**Classroom microscope, traditional pattern**

**Who and why**
- Schools and teaching collections want a hand-worked, one-eyed compound microscope in the style of about 1915, on which students see and feel how it works. It needs no electricity.

**Volume and cost**
- 1,500 a year; works cost at most €400.

**Must fit**
- Slides of 75 × 26 × 1 mm.
- Objectives with the RMS thread (0.8 in, 36 per inch) and eyepieces of 23.2 mm.
- 160 ± 1 mm from objective shoulder to eyepiece seat, so that other makers' optics perform.

**Viewing**
- Supplied optics give a power of 100× or less and one of 350× or more.
- Changing between low and high power takes one hand and no unscrewing. Each objective returns within 0.03 mm of the optical axis, and the image stays within reach of fine focus.
- Daylight can be aimed from different directions, thrown in obliquely and dimmed.

**Focusing**
- Coarse: at least 45 mm of travel, 15 to 30 mm a turn. It must not sink by itself, and must survive 1 N m against its lower end.
- Fine: at least 1.5 mm of travel, at most 0.3 mm a turn, no dead turn on reversing.
- Either hand can reach both controls.
- No focusing control can drive a supplied objective into the bare stage.

**Handling**
- Tilts from upright to level, stays where it is put and does not tip over.
- The stage carries resting hands: 30 N at its front edge.
- At most 4.5 kg, for one-handed carrying.
- Upright, with nothing swung out, it fits a shelf space 120 mm wide, 230 mm deep and 400 mm high at any focus.

**Life**
- Dry classrooms, daily use.
- Wear in the focusing guides can be taken up with ordinary hand tools.

The designer's answer:

**What the brief settles first**

The hard cases are 30 N on the stage's front edge, 1 N m on the coarse control at its lower end, and the level position, where the tube's weight no longer helps the focusing. The cost limit and 1,500 a year favour sand castings, bar work and pieces used twice.

**1. Move the tube, keep the stage still**

A moving stage would pass the 30 N of resting hands through the fine drive. I screw the stage to the arm and let the tube slide. The stage is 102 × 104 × 8 mm cast iron, hollowed to 3.5 mm on both sides of a 32 mm spine. The load acts 82 mm in front of the arm's shelf: 30 × 82 / (32 × 8² / 6) = 7 MPa in the spine alone. Across the light hole, counting only the 3.5 mm plate, it is 30 × 49 / (77 × 3.5² / 6) = 9 MPa. Cast iron carries that easily: even the weakest standard grey iron bears about 100 MPa in tension.

Two spring-steel clips are screwed to the stage. Without them a slide could slip once the stand is tilted beyond about 9 degrees, and the glass could fall and cut someone. A 1 mm slide lifts each clip 30 mm from its screw head, which takes 3 × 200,000 × (8 × 0.5³ / 12) / 30³ = 1.9 N. With friction of 0.15 the pair holds 0.15 × 2 × 1.9 = 0.6 N; a slide weighs 0.05 N.

**2. A heavy foot and one friction hinge**

Foot, arm and stage are cast iron. Aluminium would take away weight low down, where it steadies the stand; arm and foot cut from brass bar would strain the €400. The foot's heel reaches 81 mm behind the hinge, under the levelled arm.

The arm's 26 mm knuckle turns between two 1 mm fibre washers. The fork is 28.5 mm wide, 0.5 mm more than that stack. A keyed pin head slides through the left cheek, so the nut squeezes the stack against the right cheek without bending the casting. Flats on the arm meet the fork's floor at 0 and 90 degrees.

**3. Coarse focus that holds itself**

- A 14-tooth pinion of module 0.5 with 20 degree helical teeth has a pitch circle of 7.45 mm, so one turn moves the tube π × 7.45 = 23.4 mm. Knobs sit on both ends.
- Four wave washers of 30 N press a brass block on the journals. With friction of 0.15, the drag is 0.15 × 240 N × 2.98 mm = 107 N mm, or 29 N at the rack. The tube weighs about 10 N (estimate).
- At 1 N m the teeth carry 1,000 / 3.72 = 269 N. On one tooth that is 269 / (8 × 0.5 × 0.30) = 224 MPa, so the pinion is C45 steel, which yields at about 340 MPa. The brass rack's teeth are 1.32 mm thick at the root and bend at 6 × 269 × 1.125 / (8 × 1.32²) = 130 MPa; half-hard C360 yields at about 170 MPa or more. The teeth push the pinion off the rack with about 104 N, less than the washers' 120 N.
- The lower stop is a lug on the rack itself, so the stop force does not pass through the rack's screws.
- The upper stop is an M2.5 screw in the slide's right wall, which runs in a slot in the rib. Without it the tube would lift out, and a stand picked up by its tube could drop. It leaves all 50.5 mm of travel and comes out with a screwdriver when the tube has to. At 1 N m it carries 269 / (π × 1.95² / 4) = 90 MPa in shear, and the rack's two screws half of that each. The slot takes 2.8 mm of the 5 mm deep right flank; the gib takes up the extra wear.

**4. Fine focus: a screw and a lever**

A screw acting directly on the slide would need a pitch of 0.3 mm or less, and its knob would lie above or below the arm. I lay a shaft across the arm with a knob at each end. Its 0.5 mm thread moves a bronze nut sideways; a bell crank with arms of 17.5 and 7 mm turns that into lift: 0.5 × 7 / 17.5 = 0.2 mm a turn. The nut has ±2.5 mm in its slot, so the lift is ±1 mm. The slot's ends take the stop force inside the cartridge, and the crank is spared.

A return spring, estimated at 11 to 12 N, keeps nut, crank and pin in contact even when the arm is level. The crank can only push the slide up. If an objective meets a slide, spring and weight bear on the glass, not the force of the knob.

**5. Guides that can be adjusted**

Both slides run in 60 degree dovetails. Plain dovetails would need scraping when worn. Each gets the same bronze gib, pressed by three set screws with lock nuts.

**6. An idle objective that swings clear**

On a flat turret, the idle high-power objective would hang 0.6 mm above the focal plane while the low one is in use. I tilt the turret's axis by 18 degrees, which puts the idle objective 36 degrees from the tube. Two catches under a spring leaf locate the positions.

The objectives are 10× and 43×, the eyepieces 7.5× and 10×. Both objectives are spaced to focus 33.1 mm below their shoulders. They share lens cells and spacers, and the eyepieces share caps and stops, which saves set-ups. The second eyepiece rides in a holder clamped under the collar.

**7. Daylight from any side**

Two 45 mm mirrors, one plane and one concave, lie back to back in a rim that turns in a fork. The fork turns on a bar that swings 74 degrees each way. Wave washers hold both pivots. A disc with five holes from 14 to 2 mm dims the light, and a sprung ball locates each hole.

**How each family is made**

- Foot, arm, stage: sand cast, milled on their fitting faces, enamelled. They need draft, fillets and machining stock. A metal die is hard to pay back at this volume.
- Nosepiece dish: investment cast brass; underside turned, neck bored on an angle plate.
- Body tube, eyepiece tube and eyepiece barrels: turned from drawn brass tube.
- Collars, cells, mounts, objective barrels, knobs: turned from free-cutting brass bar; lens seats and their threads or outsides in one chucking.
- Slide, rib, friction block: milled brass; the dovetails run through.
- Rack: teeth milled. Pinion: hobbed. The 5.95 mm journals lie below the 6.2 mm tooth roots, so the hob runs out freely.
- Bell crank: milled, case-hardened, bore ground.
- Hinge pin, fine shaft, shoulder screws: turned from steel bar.
- Mirror fork: bent from flat brass bar, drilled in a jig.
- Disc, swing bar, holder, cover, leaf, stage clips: laser cut; leaf and clips are then bent.
- Bought: lenses, mirrors, washers, pins, ball and standard screws.

**Order of assembly**

1. Roll the mirrors into their rim; join rim, fork and bar.
2. Fit stage, clips, ball, disc and lighting to the arm; hinge the arm in the foot.
3. Put nut and shaft into the cartridge, clamp it across the arm and add the fine knobs.
4. Lower the bell crank into the nut's notch and fit its pivot.
5. Build up the slide with pin, pinion, block, gib and coarse knobs; lower it into the arm, set the arm's gib, then add spring and cover.
6. Build up the tube with rack, eyepiece parts and nosepiece; wind it in, lock its gib and put in the stop screw.
7. Fit the objectives, trim the leaf until one clicks on the axis, and drop in the eyepieces.

**Check against the brief**

- Cost: not costed. Sand castings, bought optics and shared pieces serve it, but all pieces and the assembly must be priced against the €400 before release.
- Slide: met by the 102 × 104 mm stage.
- RMS thread and eyepiece: met; 20.32 mm female thread in the nosepiece, 23.3 mm bore. An objective that stands much more than 5 mm above its shoulder could touch the dish as the nosepiece turns.
- Tube length: **missed**, 167.7 mm. A shorter eyepiece tube would cure it, but the supplied optics are spaced for this length and would need respacing. Other makers' high powers will lose some sharpness. The tube must lose 167.7 − 160 = 7.7 mm, and the new lens spacing must be worked out.
- Powers: 75× to 430× nominal; to be tested. Changing power: met, by turning the nosepiece.
- Objective centring: **missed** at worst. Trimming the leaf centres one objective; scatter between the catch holes can leave the other about 0.05 mm off. One catch must become adjustable, which adds a setting to each stand. It acts only along the turn; the offset across it, from the sockets and the dish's seat on the nipple, must still be checked. Focus after a change: to be tested.
- Light: met; the mirror aims it, the bar throws it in obliquely and the disc dims it.
- Coarse: met, 50.5 mm at 23.4 mm a turn. Holding and 1 N m: supported by the sums above, to be tested.
- Fine: met, 2 mm at 0.2 mm a turn. Dead turn: to be tested.
- Either hand: met, knobs on both sides.
- Bare stage: met by the sums here, to be tested. With both drives at the bottom, the high-power front is nominally 0.28 mm above it, but the play in the rib's and rack's screw holes can use that up: 0.28 − 2 × 0.2 = −0.12 mm. Even then the 7 mm front only dips into the 19 mm light hole, with (19 − 7) / 2 = 6 mm free all round. Turned off its click, it swings about the point where the nosepiece's axes meet, 88 mm above, so its rim rises (9.5² − 3.5²) / (2 × 88) = 0.44 mm before it reaches the hole's edge, more than the 0.12 mm dip.
- Tilt: 0 to 90 degrees, met. Holding and tipping: to be tested, worst when level. The centre of mass must first be worked out for that position, with the tube fully racked out; it has to stay in front of the heel's end, 81 mm behind the hinge.
- Stage load: met upright, at about 9 MPa. Tilted, the hinge's friction must hold it too: to be tested. High power may need refocusing under a leaning hand.
- Mass: met, 3.98 kg.
- Shelf: met, 104 mm wide, 204 mm deep with the idle objective pointing forward, and 359 mm high at the top of both travels.
- Wear: met, by the gib screws.
- Daily use in dry classrooms: not shown; rack, fine thread and catches need an endurance test.

The model that follows does not have two changes yet: the 160 mm tube length and the adjustable catch. Both hold up its release, because your brief asks for them.

design.py (build123d, millimetres) builds the pieces and their assembly, and ends with product, the parts list, where each made piece names the folder of its shop programs. Its other words: bodies: what moves as one, the first standing still; joins: how the copies of a body hold; joints: a tree, each at 0 in the pose drawn; stops: copies that meet at the end of a range; loops: pins that close a linkage; couples: gears, screws, belts and cables; followers: pushed along until they touch; springs: their two ends; order: each copy with the way it comes from, and how far; show: about six seconds of the product at work; along: threaded on before the wire is fixed; tube: a soft hose that may be pinched shut; bends: pressed aside as the other moves; carries: the load of its use; yearly: how many are made in a year; spec: the ratings, loads, sizes and flows of such a product. Part 1 of 3:

FILE: design.py
"""Monocular student microscope: tilting stand, rack and lever focusing, double nosepiece, mirror."""
from functools import cache
from math import acos, atan, copysign, cos, pi, radians, sin, sqrt, tan

from build123d import *


# Fits and threads (diameter, pitch)
PLAY, EDGE, DRAFT, STOCK, CAST_ROUND = 0.05, 0.3, 1.5, 2, 1.2
M2, M2_5, M3, M6 = (2, 0.4), (2.5, 0.45), (3, 0.5), (6, 1)
RMS_PITCH, RMS_PILOT_D = 25.4 / 36, 19.3  # RMS objective thread, 0.8 in x 36
RMS_MALE, RMS_FEMALE = (20.27, RMS_PITCH), (20.32, RMS_PITCH)  # the standard's major diameters; the two screw together
RMS_MALE_CORE, RMS_FEMALE_CORE = 19.35, 19.45  # the standard's core diameters: 19.37 at most, and 19.416 to 19.492
BODY_THREAD, DRAW_THREAD, CAP_THREAD, BARREL_THREAD = (30, 0.75), (25, 0.5), (21.5, 0.5), (15, 0.5)
FINE_THREAD, CARTRIDGE_THREAD = (6, 0.5), (14, 0.75)
CLEAR = {M2: 2.4, M2_5: 2.9, M3: 3.4}
CHEESE_HEAD = {M2: (3.8, 1.4), M2_5: (4.5, 1.8), M3: (5.5, 2)}  # ISO 1207
CHEESE_SLOT = {M2: (0.5, 0.6), M2_5: (0.6, 0.7), M3: (0.8, 0.85)}  # ISO 1207
SLOT_W, SLOT_DEPTH, COUNTERBORE_D = 1, 0.7, 5  # slots of the special screws, room for an M2.5 head
WAVE_WASHER, LOCK_WASHER, WAVE_GAP = (10, 5.3, 0.5), (6, 2.7, 0.5), 0.7  # DIN 137 M5 and M2.5: squeezed to the gap, drawn flat
PIVOT_D, PIVOT_HEAD, PIVOT_TIP = 5, (9, 2), 4.7  # shoulder screws, locked by tightening on the shoulder
TAPPED, RUN_OUT, PIN_GRIP = 5.5, 2, 0.02  # depth of small blind threads, spare thread under a nut, press fit of dowels
SET_SCREW_L, POINT_SEAT_D = 4, 2.6  # ISO 4026 M2.5, and the seat in which its point holds a gib or the cartridge
GLASS_INDEX = 1.52  # lenses are given by diameter, edge and focal length

# Foot
BOW_Y, BOW_IN_R, BOW_OUT_R, FOOT_H, FOOT_ROUND = 26, 27, 51, 18, 9.5
TOE_X, TOE_Y, TOE_R = 41.2, -31, 10.8
HEEL_Y, HEEL_R, PAD_H = 131, 18, 2  # the heel reaches under the arm when it lies level
PADS = [(-TOE_X, TOE_Y, TOE_R), (TOE_X, TOE_Y, TOE_R), (0, HEEL_Y, HEEL_R)]
HINGE_Y, HINGE_Z, HINGE_D, KNUCKLE_R = 68, 81, 8, 11
PILLAR_W, PILLAR_ROUND, PILLAR_BLEND, FORK_GAP, PILLAR_SEAT_D = 42, 4, 6, 28.5, 16
CORE_W, CORE_T, CORE_H = 33, 14, 56  # the pillar is cored from below
FIBRE_D, FIBRE_BORE, FIBRE_T, HINGE_HEAD, HINGE_TIP, NUT_WASHER, DOME_NUT = 20, 8.2, 1, (15, 8.5), 7.8, (12, 6.4, 1.6), (10, 4.8, 12)
CHEEK_X, KEY_PIN, KEY_REACH, KEY_Z, KEYWAY_Z = 14, (3, 8), 10, 4.5, 2  # right cheek; the key stands out of the hinge pin's head

# Stage and aperture disc
STAGE_Y, STAGE_Z, STAGE_W, STAGE_L, STAGE_T, STAGE_CORNER, STAGE_ROUND = 3, 104, 102, 104, 8, 3, 1
STAGE_HOLE_D, CLIP_HOLES = 19, [(-29, 39), (29, 39)]
CLIP_T, CLIP_W, CLIP_L = 0.5, 8, 35
CLIP_BENDS = [(6, 0), (-5, 0, 3), (-14, 1.7, 3), (-33, 0, 3), (-45, 2.6)]  # underside, seen from the side; the round ends are cut out of it
STAGE_RECESS_D, STAGE_LIP, STAGE_WALL, STAGE_SPINE_W = 25, 1, 3.5, 32
STAGE_SCREWS = [(x, y) for x in (-6.5, 6.5) for y in (39, 48)]
DISC_Y, DISC_D, DISC_T, DISC_ROOM, APERTURES = -18.5, 55, 1.5, 0.25, (14, 10, 6, 4, 2)
CLICK_R, CLICK_D, BALL_D, WELL_D, WELL_DEPTH = 8.5, 2, 3, 3.1, 6.8
CLICK_SPRING_D, CLICK_WIRE = 2.8, 0.3
BALL_RISE = sqrt(BALL_D**2 - CLICK_D**2) / 2 - DISC_ROOM
CLICK_SPRING_L = WELL_DEPTH - BALL_RISE - sqrt(BALL_D**2 - (CLICK_SPRING_D - 2 * CLICK_WIRE) ** 2) / 2
SEAT_Z, SEAT_BACK = STAGE_Z - STAGE_T, STAGE_Y + STAGE_L / 2 + 0.5

# Mirror
RIM_D, RIM_H, RIM_WINDOW, RIM_LEDGE, RIM_LIP, RIM_BEAD, RIM_GROOVE = 49, 7.5, 44, 1, 0.5, 1.2, 0.4
GLASS_D, RIM_BORE, PLANE_T, CONCAVE_T, CONCAVE_R, DIMPLE_D, DIMPLE_DEPTH = 45, 45.2, 2, 2.5, 180, 1.5, 0.8
PAD_BORE, PAD_T, PAD_SQUEEZE = 39, 2, 0.5  # a cork ring presses the edges of the two mirrors apart
FORK_SPAN, FORK_REACH, FORK_R, FORK_T, FORK_W, POINT_HEAD, POINT_GAP = 52.5, 28, 23, 2.5, 6, (4.5, 1.2), 0.85
BAR_Z, BAR_L, BAR_W, BAR_T, SWING = 87, 56, 12, 4, 74  # the bar swings until the mirror meets the stage
RIVET_D, RIVET_HOLE_D, RIVET_HEAD = 2.5, 2.6, (3.8, 1.2)
POINT_X = (FORK_SPAN + FORK_T) / 2 + POINT_GAP  # the points are screwed in to pinch the rim; spring washers under the heads keep the setting
SHELF_Y = FORK_REACH + FORK_T / 2 + BAR_T

# Arm
ARM_W = 25
SHELF_T, KNUCKLE_ROUND, KNUCKLE_W, CUTTER_R = 15.5, 13, 2 * (CHEEK_X - FIBRE_T), 6.5
HEAD_W, HEAD_FRONT, HEAD_BACK, HEAD_BOTTOM, HEAD_TOP = 29, 41.5, 67, 158, 239
HANDLE_W, HANDLE_ROUND, ARM_BLEND = 24, 10, 2
HANDLE = [(56.5, 78), (78.5, 78), (78.5, 100, 22), (105, 138, 40), (74, 184, 50), (71, 234, 14),
          (47, 234), (47, 168), (82, 137, 24), (56.5, 108, 18)]  # side outline
POCKET_W, POCKET_R, BOSS_D, BOSS_X = 16, 4.5, 22, 16
COVER_T, COVER_SCREWS, SPRING_SEAT = 2.5, [(-11, 55), (11, 55)], (5.5, 1)

# Body tube, collar, eyepiece tube, spare eyepiece holder
BODY_D, BODY_Z, BODY_L, NOSE_D, NOSE_H = 35, 207, 80.5, 23.5, 8.5
BODY_BORE, SPIGOT_L, SOCKET_L = BODY_THREAD[0] - BODY_THREAD[1], 5, 7
HOLDER_T, HOLDER_D, SPARE_RING_D, SPARE_X, HOLDER_BLEND = 2, 45, 29.5, 46, 22
COLLAR_D, COLLAR_RIM, COLLAR_CONE_D, COLLAR_TOP_D, COLLAR_H = 42.5, 2.4, 37.5, 27.5, 8.5
DRAW_D, DRAW_L = 26, 51.5
EYEPIECE_D, EYEPIECE_BORE = 23.2, 23.3  # RMS eyepiece standard
COLLAR_BORE, DRAW_BORE, DRAW_SEAT_L = 24.5, 22, 44
COLLAR_Z = BODY_Z + BODY_L + HOLDER_T

# Huygens eyepieces: 7.5x in the tube, 10x spare; each stop lies in the focus of its eye lens
SPARE_BARREL_L, CAP_D, CAP_T, EYE_WINDOW, CELL_D, CELL_T = 32.5, 28, 2.4, 9.2, 22.6, 2
BARREL_L, BARREL_BORE, CAP_SPIGOT_L, CAP_SOCKET_L, LEDGE, FIELD_WINDOW = 40, 21, 3.5, 4.5, 0.8, 16
EYE_LENS, FIELD_LENS, SPARE_EYE_LENS, SPARE_FIELD_LENS = (10.5, 1.2, 25), (18, 1.5, 50), (10.5, 1.2, 18), (18, 1.5, 40)
FIELD_LEDGE = 3.5  # the field lens rests on it, convex side to the objective
STOP_WINDOW, STOP_L, STOP_GRIP, STOP_DEPTHS = 12, 4, 0.06, (26, 19.5)

# Coarse focus
PINION_Z, KNOB_D, KNOB_STEM_D, KNOB_X, KNOB_W, KNOB_BEAD, RIM_GAP = 218, 34.5, 9.5, 27.4, 7.8, 1.3, 1.1
MODULE, TEETH, HELIX, PRESSURE, BACKLASH = 0.5, 14, 20, 20, 0.08
SLIDE_W, SLIDE_FRONT, SLIDE_BOTTOM, SLIDE_TOP, DOVETAIL = 26, 21, 165, 237, 60
RIB_NECK, RIB_DEPTH, RIB_Z, RIB_L, RIB_SCREWS = 10, 5, 202, 83, (15, 38, 61)
RACK_W, RACK_T, RACK_ROOM, RACK_GAPS, RACK_STEP = 8, 6, 0.3, range(-6, 30), (7, 3.5)
RACK_SCREWS, RACK_SUNK, RIB_SUNK, RACK_LUG_T = (3.5, 72), 2, 3.3, 2
GIB_T, GIB_W, GIB_ROOM, GUIDE_PLAY = 1.8, 4.1, 0.2, 0.03  # a gib on the left flank of each dovetail takes up its play
GIB_SCREWS, GIB_SCREW_Y, GIB_SCREW_L, GIB_NUT = (21, 36, 69), 2.5, 8, (5, 2)  # the screws lie where a key passes the knobs
LIMIT_Z, LIMIT_SLOT_W, LIMIT_FLOOR = SLIDE_BOTTOM + GIB_SCREWS[-1], 2.8, 4.5  # the upper stop: a screw opposite the top gib screw, and its slot in the rib
JOURNAL_D, PINION_L, TEETH_WINDOW_L, TEETH_WINDOW_R, CROSS_PIN_D, CROSS_PIN_X = 6, 46, 13, 2.2, 2, 16
BLOCK_H, BLOCK_T, BLOCK_GAP, BLOCK_SUNK, BLOCK_SCREWS = 20, 5.5, 0.3, 2.7, [(x, z) for x in (-8.5, 8.5) for z in (-5.5, 5.5)]
DRAG_SPRING = (6, 2.7, WAVE_GAP)  # a wave washer under each screw of the friction block; drawn as the ring that it fills
COARSE_DOWN, COARSE_UP = 44, 6.5
PITCH_D = MODULE * TEETH / cos(radians(HELIX))
TOOTH_PITCH = pi * PITCH_D / TEETH
GROOVE_W, TEETH_ROOM = RACK_W + 2 * RACK_ROOM, PITCH_D / 2 + MODULE + RACK_ROOM
RIB_BACK = SLIDE_FRONT + RIB_DEPTH
PINION_Y = RIB_BACK + RACK_T - MODULE + PITCH_D / 2
STEM_X = SLIDE_W / 2 + 0.2
RACK_LUG_Z = SLIDE_TOP + COARSE_DOWN - RIB_Z
LIMIT_END = LIMIT_Z - COARSE_UP - RIB_Z + (LIMIT_SLOT_W - M2_5[0]) / 2
FLANK_SLOPE = 1 / tan(radians(DOVETAIL))

# Fine focus
FINE_Y, FINE_Z, FINE_KNOB_D, HUB_X, HUB_L, FINE_KNOB_W, LEFT_HUB_D, CARTRIDGE_D = 55, 170, 25, 26.8, 5.4, 6.3, 18, 14
LOCK_D, LOCK_L, END_HEAD, FINE_BEAD = 20.5, 5.3, (7, 1.2), 1
FLANGE_D, FLANGE_T, THRUST_D, THRUST_T, SHAFT_D, BIG_JOURNAL_D, KNOB_GAP = 18, 2.5, 10, 2, 5, 7, 0.2
FLAT_DEPTH, FLAT_L, END_TIP, END_SUNK, KNOB_WASHER = 0.5, 4, 4, 1, (10, 5.3, 1)
LOCATOR_X, LOCATOR_R, SPANNER_HOLE = 10.5, 6.2, (2.5, 1.8)  # a set screw keeps the cartridge from turning; hole in its collar
TAIL_NECK, TAIL_DEPTH = 17, 4.5  # rear dovetail
NUT_L, NUT_W, NUT_D, NUT_TRAVEL, NOTCH_W, NOTCH_Z = 10, 9, 13.8, 2.5, 3.65, 3.8
CRANK_X, CRANK_LONG, CRANK_SHORT, CRANK_T, CRANK_HUB_D, TOE_D, TOE_Z, CRANK_NECK = -3, 17.5, 7, 8, 9, 3.5, 5.9, 2.6
LUG_Z, LUG_H, LUG_W, THRUST_PIN = 199, 8, 7, (3, 30)
SPRING_D, SPRING_WIRE = 5, 0.6
CRANK_Z = FINE_Z + TOE_Z + CRANK_LONG
PIN_X = CRANK_X + CRANK_SHORT
POCKET_Y = FINE_Y + CRANK_T / 2 + PLAY
WINDOW_L = NUT_L + 2 * NUT_TRAVEL
CARTRIDGE_LEFT = KNOB_WASHER[2] + PLAY / 2 - HUB_X
END_SEAT = HUB_L + FINE_KNOB_W - END_SUNK
SHAFT_END = HUB_X + END_SEAT - EDGE  # the end screws bear on the knobs alone, and the left one sets the end play
SPRING_L = HEAD_TOP + SPRING_SEAT[1] - LUG_Z - LUG_H

# Nosepiece: spheres about the apex, where the axes of tube, carrier and objectives meet
APEX_Z, NOSE_TILT, DISH_R, MATE_R, CARRIER_R = 237.5, 18, 49, 51, 57
DISH_D, DISH_TOP_D, CARRIER_TOP_D, CARRIER_D, NECK_D, OBJECTIVE_SEAT_D = 56, 54.4, 57, 58.2, 26, 24
HUB_D, HUB_Y, HUB_DROP, OIL_HOLE, NECK_BLEND = 7, -14.5, 2.5, (2, 1.7), 0.6
CENTRE_FLANGE_D, CENTRE_HEAD = 11, (8, 3.6)
CARRIER_SPRING = (10, 5.3, WAVE_GAP)  # a light wave washer, so that the leaf can pull the carrier home; drawn as the ring that it fills
NECK_BORE, NIPPLE_BORE, NIPPLE_D, NIPPLE_T, NIPPLE_GRIP, KEY_SLOT, CENTRE_TIP = 20.4, 17, 22.6, 2, 8, (2, 1), 4.3
CATCH_D, CATCH_H, CATCH_DROP, CATCH_ANGLE = 6.4, 2, 46, -30
CATCH_SHANK, CATCH_GRIP, CATCH_RELIEF, CATCH_GROOVE, CATCH_PITCH = (2, 2.5), 0.03, 0.5, 3, 3.3
LEAF_T, LEAF_W, LEAF_Y, LEAF_BEND, LEAF_R, LEAF_NOSE, LEAF_TAIL, LEAF_BLEND = 0.5, 6, 31.5, 60, 2, 29.3, 4, 5
LEAF_LEAD = 0.5  # degrees that the free nose stands past the click, since it swings back as a catch lifts it
LEAF_PAD_W, LEAF_PAD_L, LEAF_PAD_DROP, LEAF_TAB_W, LEAF_TAPPED, LEAF_SCREWS = 14, 12, 37, 9, 4.2, [(x, -39.5) for x in (-6.8, -2.2)]
NECK_DROP = APEX_Z - BODY_Z + NOSE_H
SEAT_DROP = sqrt(CARRIER_R**2 - OBJECTIVE_SEAT_D**2 / 4)
CENTRE_SEAT, CENTRE_FLAT = MATE_R - 0.2, CARRIER_R - 0.3
CENTRE_GRIP = CENTRE_FLAT + WAVE_GAP - CENTRE_SEAT
LEAF_NOSE_AT = (LEAF_NOSE * sin(radians(LEAF_LEAD - CATCH_ANGLE)), LEAF_NOSE * cos(radians(LEAF_LEAD - CATCH_ANGLE)))
LEAF_KNEE_AT = (LEAF_NOSE_AT[0] - (LEAF_Y + LEAF_T / 2 - LEAF_NOSE_AT[1]) / tan(radians(LEAF_BEND)), LEAF_Y + LEAF_T / 2)

# Objectives, 43x and 10x: lengths run down from the shoulder, and both focus 33.1 below it
HIGH = dict(rim_d=23.6, mount_d=17.4, mount_l=13.5, barrel_d=16.2, end=29.5, tip=32.5, tip_d=7, window=2.5)
LOW = dict(rim_d=24.4, mount_d=19, mount_l=14.5, barrel_d=17.6, end=28.5, tip=31, tip_d=8, window=6)
SHOULDER_D, RIMS_FROM, RIMS_TO, MOUNT_BEAD, BAND_TO = 22.2, 1.6, 6, 0.5, 8.8
STACK_D, STACK_LIP_D, STACK_LIP, BARREL_SPIGOT_L, STACK_REACH = 12.5, 11, 1, 4, 5
LENS_CELL_L, SPACER_L, SPACER_BORE, CELL_WINDOW, BACK_STOP_D, MOUNT_BORE = 4, 13, 10, 8, 8, 16
DOUBLET_D, HIGH_SEAT, LOW_SEAT, RMS_L, RMS_PILOT_L = 9, 29.5, 27.3, 3.2, 1.5  # the seats of the lower doublets set the focus
FRONT_LENS, HIGH_DOUBLET, LOW_DOUBLET = (3.5, 0.8, 3.6), (DOUBLET_D, 2, 18), (DOUBLET_D, 2, 22)  # a doublet is drawn as one glass

SPARE_ANGLE, NOSE_YAW, CARRIER_TURN, BAR_SWING, MIRROR_TILT = -43, -16.5, 102, 3.8, -47

UP, DOWN = (Align.CENTER, Align.CENTER, Align.MIN), (Align.CENTER, Align.CENTER, Align.MAX)
CUT = Mode.SUBTRACT
LEFT, RIGHT, FRONT, BACK, ABOVE, BELOW = (-1, 0, 0), (1, 0, 0), (0, -1, 0), (0, 1, 0), (0, 0, 1), (0, 0, -1)
TILTED = Rot(NOSE_TILT, 0, 0)  # the tube's axis, seen from the nosepiece
SOCKETS = [Rot(0, 0, a) * TILTED for a in (0, 180)]


def facing(way, x=0, y=0, z=0):
    """A place whose z axis points that way."""
    return Plane((x, y, z), x_dir=BACK if way[0] else RIGHT, z_dir=way).location


def drop(radius, d):
    """Height, from the centre, of the circle of diameter d on the lower half of a sphere."""
    return -sqrt(radius**2 - d**2 / 4)


def outline(plane, *corners):
    """A sketch through corners (u, v), or (u, v, radius) where they are rounded."""
    with BuildSketch(plane) as sketch:
        with BuildLine():
            Polyline([c[:2] for c in corners], close=True)
        make_face()
        for u, v, radius in (c for c in corners if len(c) == 3):
            fillet(sketch.vertices().sort_by_distance((u, v, 0))[0], radius)
    return sketch.sketch


def half(*corners):
    """Half section of a turned piece, through corners (diameter, z[, radius])."""
    return outline(Plane.XZ, *[(d / 2, *rest) for d, *rest in corners])


def relief(thread):
    """Width and depth of the groove in which a male thread ends."""
    return max(0.9, round(1.3 * thread[1], 1)), round(0.65 * thread[1], 2)


def spigot(thread, shoulder, tip):
    """Corners of a male thread from shoulder to tip: relief, thread, lead chamfer."""
    d, (width, depth), way = thread[0], relief(thread), copysign(1, tip - shoulder)
    start = shoulder + way * width
    return [(d - 2 * depth, shoulder), (d - 2 * depth, start), (d, start), (d, tip - way * depth), (d - 2 * depth, tip)]


def rims(d, z0, z1, radius):
    """Corners of two rounded rims from z0 up to z1, knurled on their crowns, with a groove between them."""
    near, far, root = (z0 + z1 - RIM_GAP) / 2, (z0 + z1 + RIM_GAP) / 2, d - 2 * radius - RIM_GAP
    return [(d, z0, radius), (d, near, radius), (root, near), (root, far), (d, far, radius), (d, z1, radius)]


def dovetail(neck, y, depth, gib=0):
    """Corners of a dovetail that widens backward from its neck at y; the left flank is moved out by the room for a gib."""
    wide = neck / 2 + depth * FLANK_SLOPE
    return [(neck / 2, y), (wide, y + depth), (-wide - gib, y + depth), (-neck / 2 - gib, y)]


def make_ring(d, bore, height):
    with BuildPart() as ring:
        Cylinder(d / 2, height, align=UP)
        if bore:
            Hole(bore / 2)
    return ring.part


def slotted(head, *shank, slot=(SLOT_W, SLOT_DEPTH)):
    """A screw: the head stands on z = 0, the shank's corners run down from there."""
    d, height = head
    with BuildPart() as screw:
        revolve(half((0, height), (d, height, height / 4), (d, 0), *shank, (0, shank[-1][1])))
        with Locations((0, 0, height)):
            Box(slot[0], d, slot[1], align=DOWN, mode=CUT)
    return screw.part

# Stand: foot and arm have their origin where the optical axis meets the bench

@cache
def foot_casting():
    with BuildPart() as foot:
        with BuildSketch(Plane.XY.offset(PAD_H)):
            with BuildLine():
                inner = CenterArc((0, BOW_Y), BOW_IN_R, 90, -86)
                toe = CenterArc((TOE_X, TOE_Y), TOE_R, 182, 178)
                outer = CenterArc((0, BOW_Y), BOW_OUT_R, 2, 38)
                heel = CenterArc((0, HEEL_Y), HEEL_R, 5, 85)
                for a, b in ((inner, toe), (toe, outer), (outer, heel)):
                    Spline(a @ 1, b @ 0, tangents=(a % 1, b % 0))
                mirror(about=Plane.YZ)
            make_face()
        extrude(amount=FOOT_H - PAD_H, taper=DRAFT)
        fillet(foot.edges().group_by(Axis.Z)[-1], FOOT_ROUND)
        with BuildPart() as pillar:
            base, top = KNUCKLE_R + HINGE_Z * tan(radians(DRAFT)), HINGE_Z + KNUCKLE_R
            side = outline(Plane.YZ, (HINGE_Y - base, PAD_H), (HINGE_Y + base, PAD_H),
                           (HINGE_Y + KNUCKLE_R, top, KNUCKLE_R), (HINGE_Y - KNUCKLE_R, top, KNUCKLE_R))
            extrude(side, PILLAR_W / 2 + 1.5, both=True)
            draft(pillar.faces().filter_by(Axis.X), Plane.XY.offset(HINGE_Z), DRAFT)
            fillet([edge for edge in pillar.edges() if abs(edge.center().X) > 1 and edge.center().Z > FOOT_H], PILLAR_ROUND)
        fillet([edge for edge in foot.edges(Select.LAST) if edge.is_interior], PILLAR_BLEND)
        with BuildSketch(Plane.XY.offset(PAD_H)):
            for x, y, radius in PADS:
                with Locations((x, y)):
                    Circle(radius - EDGE)
        extrude(amount=-PAD_H - STOCK, taper=DRAFT)
    return foot.part


def pillar_core():
    with BuildPart() as core:
        with BuildSketch(Plane.XY.offset(PAD_H)), Locations((0, HINGE_Y)):
            SlotOverall(CORE_W, CORE_T)
        extrude(amount=CORE_H, taper=DRAFT)
        fillet(core.edges().group_by(Axis.Z)[-1], PILLAR_ROUND)
    return core.part


def make_foot():
    with BuildPart() as foot:
        add(foot_casting())
        add(pillar_core(), mode=CUT)
        split(bisect_by=Plane.XY)
        with Locations((CHEEK_X - FORK_GAP / 2, HINGE_Y, HINGE_Z - KNUCKLE_R)):
            Box(FORK_GAP, 4 * KNUCKLE_R, 3 * KNUCKLE_R, align=UP, mode=CUT)
        with Locations(facing(RIGHT, PILLAR_W / 2, HINGE_Y, HINGE_Z)):
            Cylinder(PILLAR_SEAT_D / 2, STOCK, align=UP, mode=CUT)
            Hole(HINGE_D / 2)
        with Locations(facing(LEFT, 0, HINGE_Y, HINGE_Z)):
            Cylinder(HINGE_HEAD[0] / 2, PILLAR_W, align=UP, mode=CUT)
        with BuildSketch(facing(LEFT, -CHEEK_X - KEYWAY_Z, HINGE_Y, HINGE_Z)):
            SlotCenterPoint((0, KEY_REACH / 2), (0, KEY_REACH), KEY_PIN[0] + PLAY)
        extrude(amount=PILLAR_W, mode=CUT)
    return foot.part

@cache
def arm_casting():
    front, back, sole, under = HINGE_Y - KNUCKLE_R - 2, HINGE_Y + KNUCKLE_R + STOCK, HINGE_Z - KNUCKLE_R - STOCK, SEAT_Z - SHELF_T - STOCK
    knuckle = outline(Plane.YZ, (SHELF_Y - STOCK, under), (front, under, 3), (front, sole), (back, sole, KNUCKLE_ROUND + STOCK),
                      (back, SEAT_Z + STOCK, 10), (SHELF_Y - STOCK, SEAT_Z + STOCK))
    head = outline(Plane.YZ, (HEAD_FRONT - STOCK, HEAD_BOTTOM), (HEAD_BACK, HEAD_BOTTOM, 5),
                   (HEAD_BACK, HEAD_TOP + STOCK), (HEAD_FRONT - STOCK, HEAD_TOP + STOCK))
    with BuildPart() as arm:
        extrude(knuckle, ARM_W / 2, taper=DRAFT)
        extrude(head, HEAD_W / 2, taper=DRAFT)
        fillet([edge for face in arm.faces().filter_by(Axis.X) if face.center().X > 1 for edge in face.edges()], CAST_ROUND)
        with BuildPart() as handle:
            extrude(outline(Plane.YZ, *HANDLE), HANDLE_W / 2, taper=DRAFT)
            fillet(handle.faces().sort_by(Axis.X)[-1].edges(), HANDLE_ROUND)
        fillet(arm.edges(Select.NEW).filter_by_position(Axis.X, EDGE, HEAD_W), ARM_BLEND)
        for centre, reach in (((HINGE_Y, HINGE_Z), KNUCKLE_W / 2), ((FINE_Y, FINE_Z), BOSS_X)):
            with BuildSketch(Plane.YZ), Locations(centre):
                Circle(BOSS_D / 2 + EDGE)
            extrude(amount=reach + STOCK, taper=DRAFT)
        fillet(arm.edges(Select.NEW), ARM_BLEND)
        mirror(about=Plane.YZ)
    return arm.part


def knuckle_waste():
    """What is milled off round the knuckle; its two flats are the tilt stops."""
    sole, back, end = HINGE_Z - KNUCKLE_R, HINGE_Y + KNUCKLE_R, SEAT_Z + CUTTER_R
    return outline(Plane.YZ, (SHELF_Y, sole), (back, sole, KNUCKLE_ROUND), (back, end, CUTTER_R), (HEEL_Y, end), (HEEL_Y, 0), (SHELF_Y, 0))


def make_arm():
    with BuildPart() as arm:
        add(arm_casting())
        split(bisect_by=Plane.XY.offset(HEAD_TOP), keep=Keep.BOTTOM)
        extrude(knuckle_waste(), HEAD_W, both=True, mode=CUT)
        pads = outline(Plane.YZ, (0, 0), (SHELF_Y, 0), (SHELF_Y, SEAT_Z), (SEAT_BACK, SEAT_Z), (SEAT_BACK, STAGE_Z),
                       (HEAD_FRONT, STAGE_Z), (HEAD_FRONT, HEAD_TOP), (0, HEAD_TOP))
        extrude(pads, HEAD_W, both=True, mode=CUT)
        for y, z, x, d in ((HINGE_Y, HINGE_Z, KNUCKLE_W / 2, HINGE_D), (FINE_Y, FINE_Z, BOSS_X, CARTRIDGE_D)):
            with Locations(facing(RIGHT, x, y, z), facing(LEFT, -x, y, z)):
                Cylinder(BOSS_D / 2 + 1, STOCK, align=UP, mode=CUT)
                Hole(d / 2)
        extrude(outline(Plane.XY.offset(HEAD_TOP), *dovetail(TAIL_NECK, HEAD_FRONT, TAIL_DEPTH)), HEAD_TOP - HEAD_BOTTOM + 1, BELOW, mode=CUT)
        pocket = outline(Plane.XZ.offset(-POCKET_Y), (-POCKET_W / 2, FINE_Z, POCKET_R), (POCKET_W / 2, FINE_Z, POCKET_R),
                         (POCKET_W / 2, HEAD_TOP), (-POCKET_W / 2, HEAD_TOP))
        extrude(pocket, POCKET_Y, FRONT, mode=CUT)
        with Locations(facing(FRONT, CRANK_X, POCKET_Y, CRANK_Z), facing(FRONT, 0, SHELF_Y, BAR_Z), *[(x, y, HEAD_TOP) for x, y in COVER_SCREWS]):
            Cylinder(M3[0] / 2, TAPPED, align=DOWN, mode=CUT)
        with Locations(*[facing(LEFT, 0, HEAD_FRONT + GIB_SCREW_Y, SLIDE_BOTTOM + z) for z in GIB_SCREWS], facing(BELOW, LOCATOR_X, FINE_Y, FINE_Z)):
            Cylinder(M2_5[0] / 2, HEAD_W / 2, align=UP, mode=CUT)
        with Locations(*[facing(BELOW, x, y, SEAT_Z - SHELF_T) for x, y in STAGE_SCREWS]):
            Cylinder(CLEAR[M3] / 2, SHELF_T, align=DOWN, mode=CUT)
            Cylinder(CHEESE_HEAD[M3][0] / 2 + 0.5, STOCK + 1, align=UP, mode=CUT)
    return arm.part


def make_hinge_pin():
    """Its keyed head slides through the left cheek, so that the nut squeezes the arm and both washers against the right one."""
    head_d, height, start = HINGE_HEAD[0] - PLAY, HINGE_HEAD[1], RUN_OUT - CHEEK_X - PILLAR_W / 2
    tip = start - RUN_OUT - HINGE_TIP
    with BuildPart() as pin:
        revolve(half((0, height), (head_d, height, 1), (head_d, 0), (HINGE_D - PLAY, 0), (HINGE_D - PLAY, start), *spigot(M6, start, tip), (0, tip)))
        with Locations(facing(BACK, 0, KEY_REACH, KEY_Z)):
            Cylinder((KEY_PIN[0] - PIN_GRIP) / 2, KEY_PIN[1] + 1.5, align=DOWN, mode=CUT)
    return pin.part


def make_dome_nut():
    flats, hexagon, height = DOME_NUT
    with BuildPart() as nut:
        with BuildSketch():
            RegularPolygon(flats / 2, 6, major_radius=False)
        extrude(amount=hexagon)
        revolve(half((0, 0), (flats - 0.5, 0), (flats - 0.5, height, 0.45 * flats), (0, height)))
        Cylinder(M6[0] / 2, 1.5 * hexagon, align=UP, mode=CUT)
    return nut.part


def make_cover():
    """Its origin lies over the fine shaft."""
    with BuildPart() as cover:
        with BuildSketch():
            with Locations((0, (HEAD_FRONT + HEAD_BACK) / 2 - FINE_Y)):
                RectangleRounded(HEAD_W, HEAD_BACK - HEAD_FRONT, 1.5)
            with Locations(*[(x, y - FINE_Y) for x, y in COVER_SCREWS]):
                Circle(CLEAR[M3] / 2, mode=CUT)
        extrude(amount=COVER_T)
        with Locations((PIN_X, 0)):
            Cylinder(SPRING_SEAT[0] / 2, SPRING_SEAT[1], align=UP, mode=CUT)
    return cover.part


# Stage and lighting

def stage_hollows():
    """Cast into the underside, on each side of the spine"""
    width = (STAGE_W - STAGE_SPINE_W) / 2 - STAGE_WALL
    with BuildPart() as hollows:
        with BuildSketch(Plane.XY.offset(-STOCK)), Locations((0, STAGE_Y)), GridLocations(STAGE_SPINE_W + width, 0, 2, 1):
            RectangleRounded(width, STAGE_L - 2 * STAGE_WALL, 5)
        extrude(amount=STOCK + STAGE_T - STAGE_WALL, taper=2 * DRAFT)
        fillet(hollows.edges().group_by(Axis.Z)[-1], 3)
    return hollows.part


def make_stage():
    """Its origin lies in the underside, on the optical axis."""
    with BuildPart() as stage:
        with BuildSketch(), Locations((0, STAGE_Y)):
            RectangleRounded(STAGE_W, STAGE_L, STAGE_CORNER)
        extrude(amount=STAGE_T)
        fillet(stage.edges().group_by(Axis.Z)[-1], STAGE_ROUND)
        chamfer(stage.edges().group_by(Axis.Z)[0], EDGE)
        add(stage_hollows(), mode=CUT)
        Hole(STAGE_HOLE_D / 2)
        Cylinder(STAGE_RECESS_D / 2, STAGE_T - STAGE_LIP, align=UP, mode=CUT)
        with Locations(*CLIP_HOLES):
            Hole(M3[0] / 2)
        with Locations(*STAGE_SCREWS, (0, DISC_Y)):
            Cylinder(M3[0] / 2, TAPPED, align=UP, mode=CUT)
        with Locations((0, DISC_Y - CLICK_R)):
            Cylinder(WELL_D / 2, WELL_DEPTH, align=UP, mode=CUT)
    return stage.part


def make_stage_clip():
    """Its origin lies under its screw; a slide is pushed in under the raised tip and lifts the lowest bend."""
    with BuildPart() as clip:
        side = outline(Plane.YZ.offset(-CLIP_W), *CLIP_BENDS, *[(y, z + CLIP_T, *rest) for y, z, *rest in reversed(CLIP_BENDS)])
        extrude(side, 2 * CLIP_W, RIGHT)
        with BuildSketch(Plane.XY.offset(-CLIP_T)):
            SlotCenterPoint((0, -CLIP_L / 2), (0, 0), CLIP_W)
        extrude(amount=STAGE_T, mode=Mode.INTERSECT)
        Hole(CLEAR[M3] / 2)
    return clip.part


def make_aperture_disc():
    with BuildPart() as disc:
        with BuildSketch():
            Circle(DISC_D / 2)
            Circle(PIVOT_D / 2, mode=CUT)
            for place, d in zip(PolarLocations(-DISC_Y, len(APERTURES), 90).locations, APERTURES):
                with Locations(place):
                    Circle(d / 2, mode=CUT)
            with PolarLocations(CLICK_R, len(APERTURES), -90):
                Circle(CLICK_D / 2, mode=CUT)
        extrude(amount=DISC_T)
    return disc.part


def make_pivot_screw(grip=BAR_T + WAVE_GAP):
    return slotted(PIVOT_HEAD, (PIVOT_D - PLAY, 0), (PIVOT_D - PLAY, -grip), *spigot(M3, -grip, -grip - PIVOT_TIP))


def make_disc_screw():
    return make_pivot_screw(DISC_T + DISC_ROOM)


def make_swing_bar():
    with BuildPart() as bar:
        with BuildSketch():
            SlotCenterPoint((0, -BAR_L / 2), (0, 0), BAR_W)
            with Locations((0, 0), (0, -BAR_L)):
                Circle(PIVOT_D / 2, mode=CUT)
        extrude(amount=BAR_T)
    return bar.part


def make_mirror_fork():
    """Its origin is the mirror's centre."""
    x, end = FORK_SPAN / 2, -FORK_W / 2
    with BuildPart() as fork:
        with BuildLine():
            FilletPolyline((x, end), (x, FORK_REACH), (-x, FORK_REACH), (-x, end), radius=FORK_R)
        with BuildSketch(facing(BACK, x, end)):
            Rectangle(FORK_T, FORK_W)
        sweep()
        with Locations(facing(RIGHT)):
            Hole(M2_5[0] / 2)
        with Locations(facing(BACK)):
            Hole(RIVET_HOLE_D / 2)
    return fork.part


def make_fork_rivet(closed=True):
    """A shoulder rivet: it turns in the swing bar, and its tail is closed over the fork."""
    (d, height), (tail_d, tail), shoulder = PIVOT_HEAD, RIVET_HEAD, -BAR_T - WAVE_GAP
    end = shoulder - FORK_T
    corners = [(RIVET_D, end), (tail_d, end), (tail_d, end - tail)] if closed else [(RIVET_D, end - tail * (tail_d / RIVET_D) ** 2)]
    with BuildPart() as rivet:
        revolve(half((0, height), (d, height, height / 4), (d, 0), (PIVOT_D - PLAY, 0), (PIVOT_D - PLAY, shoulder),
                     (RIVET_D, shoulder), *corners, (0, corners[-1][1])))
    return rivet.part


def make_mirror_screw():
    point = (RIM_D - DIMPLE_D) / 2 - POINT_X
    return slotted(POINT_HEAD, *spigot(M2_5, 0, point)[:3], (M2_5[0], point + M2_5[0] / 2), (2 * EDGE, point + EDGE))


def make_mirror_rim(rolled=True):
    """The thin lip stands upright until it is rolled over the glass."""
    top, bead, lip_d = RIM_H / 2 - RIM_LIP, RIM_BEAD - RIM_H / 2, RIM_BORE + 2 * RIM_LIP
    groove = [(RIM_D, bead), (RIM_D - 2 * EDGE, bead), (RIM_D - 2 * EDGE, bead + RIM_GROOVE), (RIM_D, bead + RIM_GROOVE)]
    upright = top + RIM_LIP * (lip_d**2 - RIM_WINDOW**2) / (lip_d**2 - RIM_BORE**2)
    lip = [(lip_d, RIM_H / 2), (RIM_WINDOW, RIM_H / 2), (RIM_WINDOW, top), (RIM_BORE, top)] if rolled else [(lip_d, upright), (RIM_BORE, upright)]
    with BuildPart() as rim:
        revolve(half((RIM_BORE, RIM_LEDGE - RIM_H / 2), (RIM_WINDOW, RIM_LEDGE - RIM_H / 2), (RIM_WINDOW, -RIM_H / 2),
                     (RIM_D, -RIM_H / 2, 0.8), *groove, (RIM_D, top, 0.5), (lip_d, top), *lip))
        with Locations(facing(FRONT, y=RIM_D / 2), facing(BACK, y=-RIM_D / 2)):
            Cylinder(DIMPLE_D / 2, DIMPLE_DEPTH, align=UP, mode=CUT)
    return rim.part


def make_mirror_pad():
    return make_ring(GLASS_D - 2 * EDGE, PAD_BORE, PAD_T)


def make_concave_mirror():
    with BuildPart() as glass:
        Cylinder(GLASS_D / 2, CONCAVE_T, align=UP)
        with Locations((0, 0, CONCAVE_T - drop(CONCAVE_R, RIM_WINDOW - 1))):
            Sphere(CONCAVE_R, mode=CUT)
    return glass.part


def make_click_spring():
    return make_ring(CLICK_SPRING_D, CLICK_SPRING_D - 2 * CLICK_WIRE, CLICK_SPRING_L)


# Fine focus: the turned pieces lie along z, which points right in the stand; their y points up

def cartridge_blank():
    right, recess, thrust = HUB_X - KNOB_GAP, THRUST_D + 0.5, HUB_X - THRUST_T - PLAY / 2
    bore = [(SHAFT_D, CARTRIDGE_LEFT), (SHAFT_D, CRANK_X), (BIG_JOURNAL_D, CRANK_X), (BIG_JOURNAL_D, thrust - EDGE),
            (BIG_JOURNAL_D + 2 * EDGE, thrust), (recess, thrust), (recess, right)]
    flange = [(CARTRIDGE_D, right), (CARTRIDGE_D, BOSS_X + FLANGE_T), (FLANGE_D, BOSS_X + FLANGE_T, 0.5), (FLANGE_D, BOSS_X)]
    with BuildPart() as blank:
        revolve(half(*bore, *flange, (CARTRIDGE_D - PLAY, BOSS_X), (CARTRIDGE_D - PLAY, RUN_OUT - BOSS_X),
                     *spigot((CARTRIDGE_D - PLAY, CARTRIDGE_THREAD[1]), RUN_OUT - BOSS_X, CARTRIDGE_LEFT)))  # the crests pass the arm's bore
    return blank.part


def make_cartridge():
    with BuildPart() as cartridge:
        add(cartridge_blank())
        with Locations((0, 0, CRANK_X)):
            Box(NUT_W, FLANGE_D, WINDOW_L, mode=CUT)
        with Locations(facing(FRONT, 0, -LOCATOR_R, LOCATOR_X)):
            Cylinder(POINT_SEAT_D / 2, CARTRIDGE_D, align=UP, mode=CUT)
    return cartridge.part


def make_cartridge_collar():
    length = HUB_X - KNOB_GAP - BOSS_X
    with BuildPart() as collar:
        revolve(half((0, 0), (LOCK_D, 0), (LOCK_D, LOCK_L, 0.6), (LEFT_HUB_D, LOCK_L), (LEFT_HUB_D, length), (0, length)))
        Hole(CARTRIDGE_THREAD[0] / 2)
        with Locations(facing(RIGHT, LOCK_D / 2, 0, LOCK_L / 2)):
            Cylinder(SPANNER_HOLE[0] / 2, SPANNER_HOLE[1], align=DOWN, mode=CUT)
    return collar.part


def make_fine_shaft():
    small, big, collar = SHAFT_D - PLAY, BIG_JOURNAL_D - PLAY, HUB_X - THRUST_T
    start, end = CRANK_X + WINDOW_L / 2 + 1, CRANK_X - WINDOW_L / 2 + 0.5
    with BuildPart() as shaft:
        revolve(half((0, SHAFT_END), (small, SHAFT_END), (small, HUB_X), (THRUST_D, HUB_X), (THRUST_D, collar), (big, collar), (big, start),
                     *spigot((FINE_THREAD[0] - PLAY / 2, FINE_THREAD[1]), start, end)[:-1], (small, end), (small, -SHAFT_END), (0, -SHAFT_END)))
        with Locations(facing(ABOVE, z=SHAFT_END), facing(BELOW, z=-SHAFT_END)):
            Cylinder(M2_5[0] / 2, END_TIP + 1, align=DOWN, mode=CUT)
        with Locations(*[facing(RIGHT, SHAFT_D / 2 - FLAT_DEPTH, 0, side * (HUB_X + HUB_L / 2)) for side in (-1, 1)]):
            Box(SHAFT_D, FLAT_L, FLAT_DEPTH, align=UP, mode=CUT)
    return shaft.part


def make_fine_knob(hub_d):
    with BuildPart() as knob:
        revolve(half((SHAFT_D, 0), (hub_d, 0), (hub_d, HUB_L), *rims(FINE_KNOB_D, HUB_L, HUB_L + FINE_KNOB_W, FINE_BEAD), (SHAFT_D, HUB_L + FINE_KNOB_W)))
        with Locations(facing(RIGHT, z=HUB_L / 2)):
            Cylinder(M2_5[0] / 2, hub_d, align=UP, mode=CUT)  # set screw
        with Locations((0, 0, END_SEAT)):
            Cylinder(END_HEAD[0] / 2 + 2 * PLAY, END_SUNK, align=UP, mode=CUT)
    return knob.part


def make_left_fine_knob():
    return make_fine_knob(LEFT_HUB_D)


def make_right_fine_knob():
    return make_fine_knob(CARTRIDGE_D)

def make_end_screw():
    d, height = END_HEAD[0], END_SUNK + END_HEAD[1]
    with BuildPart() as screw:
        revolve(half((0, height), (d / 2, height, 6), (d, END_SUNK + EDGE), (d, 0), *spigot(M2_5, 0, -END_TIP), (0, -END_TIP)))
        with Locations((0, 0, height)):
            Box(SLOT_W, d, SLOT_DEPTH, align=DOWN, mode=CUT)
    return screw.part


def make_travelling_nut():
    with BuildPart() as nut:
        Cylinder(NUT_D / 2, NUT_L)
        Box(NUT_W - 2 * PLAY, NUT_D, NUT_L, mode=Mode.INTERSECT)
        Hole(FINE_THREAD[0] / 2)
        with Locations(facing(BACK, y=NOTCH_Z)):
            Box(NUT_W, NOTCH_W, NUT_D, align=UP, mode=CUT)
    return nut.part


def make_bell_crank():
    with BuildPart() as crank:
        with BuildSketch():
            Circle(CRANK_HUB_D / 2)
            with Locations((0, -CRANK_LONG), (CRANK_SHORT, 0)):
                Circle(TOE_D / 2)
            Polygon((-CRANK_NECK / 2, -CRANK_LONG), (CRANK_NECK / 2, -CRANK_LONG), (CRANK_NECK, 0), (-CRANK_NECK, 0), align=None)
            Rectangle(CRANK_SHORT, CRANK_NECK, align=(Align.MIN, Align.CENTER))
            offset(amount=1.6)
            offset(amount=-1.6)
        extrude(amount=CRANK_T / 2, both=True)
        with Locations((0, 0, CRANK_T / 2)):
            CounterSinkHole(PIVOT_D / 2, PIVOT_D / 2 + EDGE, counter_sink_angle=90)
    return crank.part


def make_crank_pivot():
    return make_pivot_screw(CRANK_T + 2 * PLAY)


def make_return_spring():
    return make_ring(SPRING_D, SPRING_D - 2 * SPRING_WIRE, SPRING_L)

def make_fine_slide():
    """Its origin is the middle of the pinion."""
    front, back, length = SLIDE_FRONT - PINION_Y, HEAD_FRONT - PINION_Y, SLIDE_TOP - SLIDE_BOTTOM
    with BuildPart() as slide:
        with BuildSketch(Plane.XY.offset(SLIDE_BOTTOM - PINION_Z)):
            Polygon((-SLIDE_W / 2, front), (SLIDE_W / 2, front), (SLIDE_W / 2, back),
                    *dovetail(TAIL_NECK - GUIDE_PLAY, back, TAIL_DEPTH - EDGE, -GIB_T - GIB_ROOM), (-SLIDE_W / 2, back), align=None)
            Polygon(*dovetail(RIB_NECK, front, RIB_DEPTH, GIB_T + GIB_ROOM), align=None, mode=CUT)
            with Locations((0, RIB_BACK - PINION_Y)):
                Rectangle(GROOVE_W, 2 * (RACK_T + RACK_ROOM), mode=CUT)
        extrude(amount=length)
        with Locations(facing(BACK, PIN_X, back, LUG_Z + LUG_H / 2 - PINION_Z)):
            Box(LUG_W, LUG_H, FINE_Y + LUG_W / 2 - HEAD_FRONT, align=UP)
        with Locations((PIN_X, FINE_Y - PINION_Y)):
            Hole((THRUST_PIN[0] - PIN_GRIP) / 2)
        with Locations(facing(BACK)):
            Box(SLIDE_W, BLOCK_H + 2 * EDGE, SLIDE_W, align=UP, mode=CUT)
        with BuildSketch(Plane.XZ):
            RectangleRounded(GROOVE_W, TEETH_WINDOW_L, TEETH_WINDOW_R)
        extrude(amount=RACK_T, mode=CUT)
        with Locations(facing(RIGHT)):
            Hole(JOURNAL_D / 2)
        with Locations(*[facing(BACK, x, 0, z) for x, z in BLOCK_SCREWS]):
            Cylinder(M2_5[0] / 2, TAPPED, align=DOWN, mode=CUT)
        with Locations(*[facing(LEFT, 0, front + GIB_SCREW_Y, SLIDE_BOTTOM + z - PINION_Z) for z in GIB_SCREWS],
                       facing(RIGHT, 0, front + GIB_SCREW_Y, LIMIT_Z - PINION_Z)):
            Cylinder(M2_5[0] / 2, SLIDE_W, align=UP, mode=CUT)
    return slide.part


GIB_SEATS = [facing(LEFT, EDGE - GIB_T - GIB_SCREW_Y * FLANK_SLOPE, GIB_SCREW_Y, z) for z in GIB_SCREWS]


def gib_section():
    """Its origin is the left corner of the dovetail's neck."""
    near, far = GIB_ROOM, GIB_ROOM + GIB_W
    return [(-t - y * FLANK_SLOPE, y) for t, y in ((0, near), (0, far), (GIB_T, far), (GIB_T, near))]


def make_gib():
    with BuildPart() as gib:
        extrude(outline(Plane.XY, *gib_section()), SLIDE_TOP - SLIDE_BOTTOM, ABOVE)
        with Locations(*GIB_SEATS):
            Cylinder(POINT_SEAT_D / 2, GIB_T, align=UP, mode=CUT)
    return gib.part


# Coarse focus

def make_friction_block():
    """Its origin is the middle of the pinion. Wave washers press it on the journals; the drag is set with the slide out of the arm."""
    with BuildPart() as block:
        with Locations((0, 0, BLOCK_GAP)):
            Box(SLIDE_W, BLOCK_H, BLOCK_T, align=UP)
        with Locations(facing(RIGHT)):
            Hole(JOURNAL_D / 2)
        with BuildSketch():
            RectangleRounded(GROOVE_W, TEETH_WINDOW_L, TEETH_WINDOW_R)
        extrude(amount=TEETH_ROOM, mode=CUT)
        with Locations(*[(x, y, BLOCK_GAP + BLOCK_T) for x, y in BLOCK_SCREWS]):
            CounterBoreHole(CLEAR[M2_5] / 2, (DRAG_SPRING[0] + 0.5) / 2, BLOCK_SUNK)
    return block.part


def pinion_blank():
    with BuildPart() as blank:
        Cylinder((JOURNAL_D - PLAY) / 2, PINION_L)
        chamfer(blank.edges().filter_by(GeomType.CIRCLE), EDGE)
        Cylinder(PITCH_D / 2 + MODULE, RACK_W)
    return blank.part


def make_pinion():
    pressure = atan(tan(radians(PRESSURE)) / cos(radians(HELIX)))
    base, root, tip = PITCH_D / 2 * cos(pressure), PITCH_D / 2 - 1.25 * MODULE, PITCH_D / 2 + MODULE

    def flank(r, side):
        roll = acos(min(base / r, 1))
        angle = (TOOTH_PITCH / 2 - BACKLASH) / PITCH_D + tan(pressure) - pressure - tan(roll) + roll
        return r * cos(angle), side * r * sin(angle)

    with BuildSketch() as tooth:
        with BuildLine():
            for side in (-1, 1):
                Spline([flank(base + (tip - base) * (k / 4) ** 2, side) for k in range(5)])
            Line(flank(tip, -1), flank(tip, 1))
            Polyline(flank(base, -1), flank(root / 2, -1), flank(root / 2, 1), flank(base, 1))
        make_face()
    with BuildSketch(Plane.XY.offset(-RACK_W / 2)) as wheel:
        twist = 360 * RACK_W * tan(radians(HELIX)) / (pi * PITCH_D)
        Circle(root)
        with PolarLocations(0, TEETH, -twist / 2):
            add(tooth.sketch)
    with BuildPart() as pinion:
        Cylinder((JOURNAL_D - PLAY) / 2, PINION_L)
        chamfer(pinion.edges().filter_by(GeomType.CIRCLE), EDGE)
        add(Solid.extrude_linear_with_rotation(wheel.sketch.face(), (0, 0, 0), (0, 0, RACK_W), twist))
        with Locations(facing(BACK, z=CROSS_PIN_X), facing(BACK, z=-CROSS_PIN_X)):
            Hole((CROSS_PIN_D - PIN_GRIP) / 2)
    return pinion.part


def make_coarse_knob():
    stem, depth = KNOB_X - STEM_X, PINION_L / 2 - STEM_X + 1
    with BuildPart() as knob:
        revolve(half((0, 0), (KNOB_STEM_D, 0), (KNOB_STEM_D, stem, 0.5), *rims(KNOB_D, stem, stem + KNOB_W, KNOB_BEAD), (0, stem + KNOB_W)))
        Cylinder(JOURNAL_D / 2, depth, align=UP, mode=CUT)
        with Locations(facing(BACK, z=CROSS_PIN_X - STEM_X)):
            Hole((CROSS_PIN_D - PIN_GRIP) / 2)
    return knob.part


def make_rib():
    """Its origin lies on the tube's axis."""
    neck = RIB_NECK - GUIDE_PLAY
    with BuildPart() as rib:
        with BuildSketch():
            Polygon((-neck / 2, 0), (neck / 2, 0), *dovetail(neck, SLIDE_FRONT, RIB_DEPTH), align=None)
            Circle(BODY_D / 2, mode=CUT)
        extrude(amount=RIB_L)
        with Locations(*[facing(BACK, 0, RIB_BACK, z) for z in RIB_SCREWS]):
            CounterBoreHole(CLEAR[M2_5] / 2, COUNTERBORE_D / 2, RIB_SUNK)
        with BuildSketch(facing(RIGHT, LIMIT_FLOOR, SLIDE_FRONT + GIB_SCREW_Y)):
            SlotCenterPoint((0, (LIMIT_END + RIB_L) / 2), (0, RIB_L), LIMIT_SLOT_W)
        extrude(amount=RIB_DEPTH, mode=CUT)
        with Locations(*[facing(BACK, 0, RIB_BACK, z) for z in RACK_SCREWS]):
            Hole(M2_5[0] / 2)
    return rib.part


def make_rack():
    """It lies along z on its back at y = 0; the teeth slant to suit the pinion, and the lug at the top stops it on the slide."""
    slope = tan(radians(PRESSURE)) / cos(radians(HELIX))
    floor, mouth = TOOTH_PITCH / 4 - 1.25 * MODULE * slope, TOOTH_PITCH / 4 + MODULE * slope
    with BuildPart() as rack:
        Box(RACK_W, RACK_T, RIB_L, align=(Align.CENTER, Align.MIN, Align.MIN))
        with BuildSketch(Plane.YZ), Locations(*[(RACK_T, PINION_Z - RIB_Z + k * TOOTH_PITCH) for k in RACK_GAPS]):
            Polygon((0, -mouth), (0, mouth), (-2.25 * MODULE, floor), (-2.25 * MODULE, -floor), align=None)
        extrude(amount=RACK_W, dir=(cos(radians(HELIX)), 0, -sin(radians(HELIX))), both=True, mode=CUT)
        with Locations(*[facing(BACK, 0, RACK_T, z) for z in RACK_SCREWS]):
            CounterBoreHole(CLEAR[M2_5] / 2, COUNTERBORE_D / 2, RACK_SUNK)
        with Locations(facing(BACK, 0, RACK_T, RACK_STEP[0] / 2)):
            Box(RACK_W, *RACK_STEP, align=DOWN, mode=CUT)
        with Locations(facing(BACK, 0, RACK_T, (RACK_LUG_Z + RIB_L) / 2)):
            Box(RACK_W, RIB_L - RACK_LUG_Z, RACK_LUG_T, align=UP)
    return rack.part


# Tube: each piece has its origin in the shoulder that it seats on

def make_body_tube():
    with BuildPart() as tube:
        Cylinder(BODY_D / 2, BODY_L, align=UP)
        Hole(BODY_BORE / 2)
        with Locations(facing(BELOW), facing(ABOVE, z=BODY_L)):
            Cylinder(BODY_THREAD[0] / 2, SOCKET_L, align=DOWN, mode=CUT)
        with Locations(*[facing(BACK, z=RIB_Z + z - BODY_Z) for z in RIB_SCREWS]):
            Cylinder(M2_5[0] / 2, BODY_D, align=UP, mode=CUT)
    return tube.part


def make_tube_nose():
    with BuildPart() as nose:
        revolve(half((RMS_FEMALE[0], -NOSE_H), (NOSE_D, -NOSE_H), (NOSE_D, -5, 4), (BODY_D, -1, 1), (BODY_D, 0),
                     *spigot(BODY_THREAD, 0, SPIGOT_L), (COLLAR_BORE, SPIGOT_L), (COLLAR_BORE, -1.5), (RMS_FEMALE[0], -1.5)))
    return nose.part


def make_eyepiece_holder():
    with BuildPart() as holder:
        with BuildSketch():
            Circle(HOLDER_D / 2 + HOLDER_BLEND)
            with Locations((SPARE_X, 0)):
                Circle(SPARE_RING_D / 2 + HOLDER_BLEND)
            offset(amount=-HOLDER_BLEND)
        extrude(amount=HOLDER_T)
        fillet(holder.edges().group_by(Axis.Z)[-1], HOLDER_T / 2)
        Hole(BODY_THREAD[0] / 2 + EDGE)
        with Locations((SPARE_X, 0)):
            Hole(EYEPIECE_D / 2 + EDGE)
    return holder.part


def make_collar():
    with BuildPart() as collar:
        revolve(half((0, COLLAR_H), (COLLAR_TOP_D, COLLAR_H), (COLLAR_TOP_D + 3, COLLAR_H - 3, 6),
                     (COLLAR_CONE_D, COLLAR_RIM + 0.6), (COLLAR_CONE_D, COLLAR_RIM), (COLLAR_D, COLLAR_RIM, 1), (COLLAR_D, 0, 0.6),
                     *spigot(BODY_THREAD, 0, -HOLDER_T - SPIGOT_L), (0, -HOLDER_T - SPIGOT_L)))
        with Locations((0, 0, COLLAR_H)):
            CounterBoreHole(COLLAR_BORE / 2, DRAW_THREAD[0] / 2, SOCKET_L)
    return collar.part


def make_eyepiece_tube():
    with BuildPart() as tube:
        revolve(half((0, DRAW_L), (DRAW_D, DRAW_L), (DRAW_D, 0), *spigot(DRAW_THREAD, 0, -SPIGOT_L), (0, -SPIGOT_L)))
        with Locations((0, 0, DRAW_L)):
            CounterBoreHole(DRAW_BORE / 2, EYEPIECE_BORE / 2, DRAW_SEAT_L)
    return tube.part


def make_eyepiece_barrel(length=BARREL_L):
    with BuildPart() as barrel:
        Cylinder(EYEPIECE_D / 2, length, align=DOWN)
        Hole(BARREL_BORE / 2)
        with Locations(facing(ABOVE), facing(BELOW, z=-length)):
            Cylinder(CAP_THREAD[0] / 2, CAP_SOCKET_L, align=DOWN, mode=CUT)
    return barrel.part


def make_spare_barrel():
    return make_eyepiece_barrel(SPARE_BARREL_L)
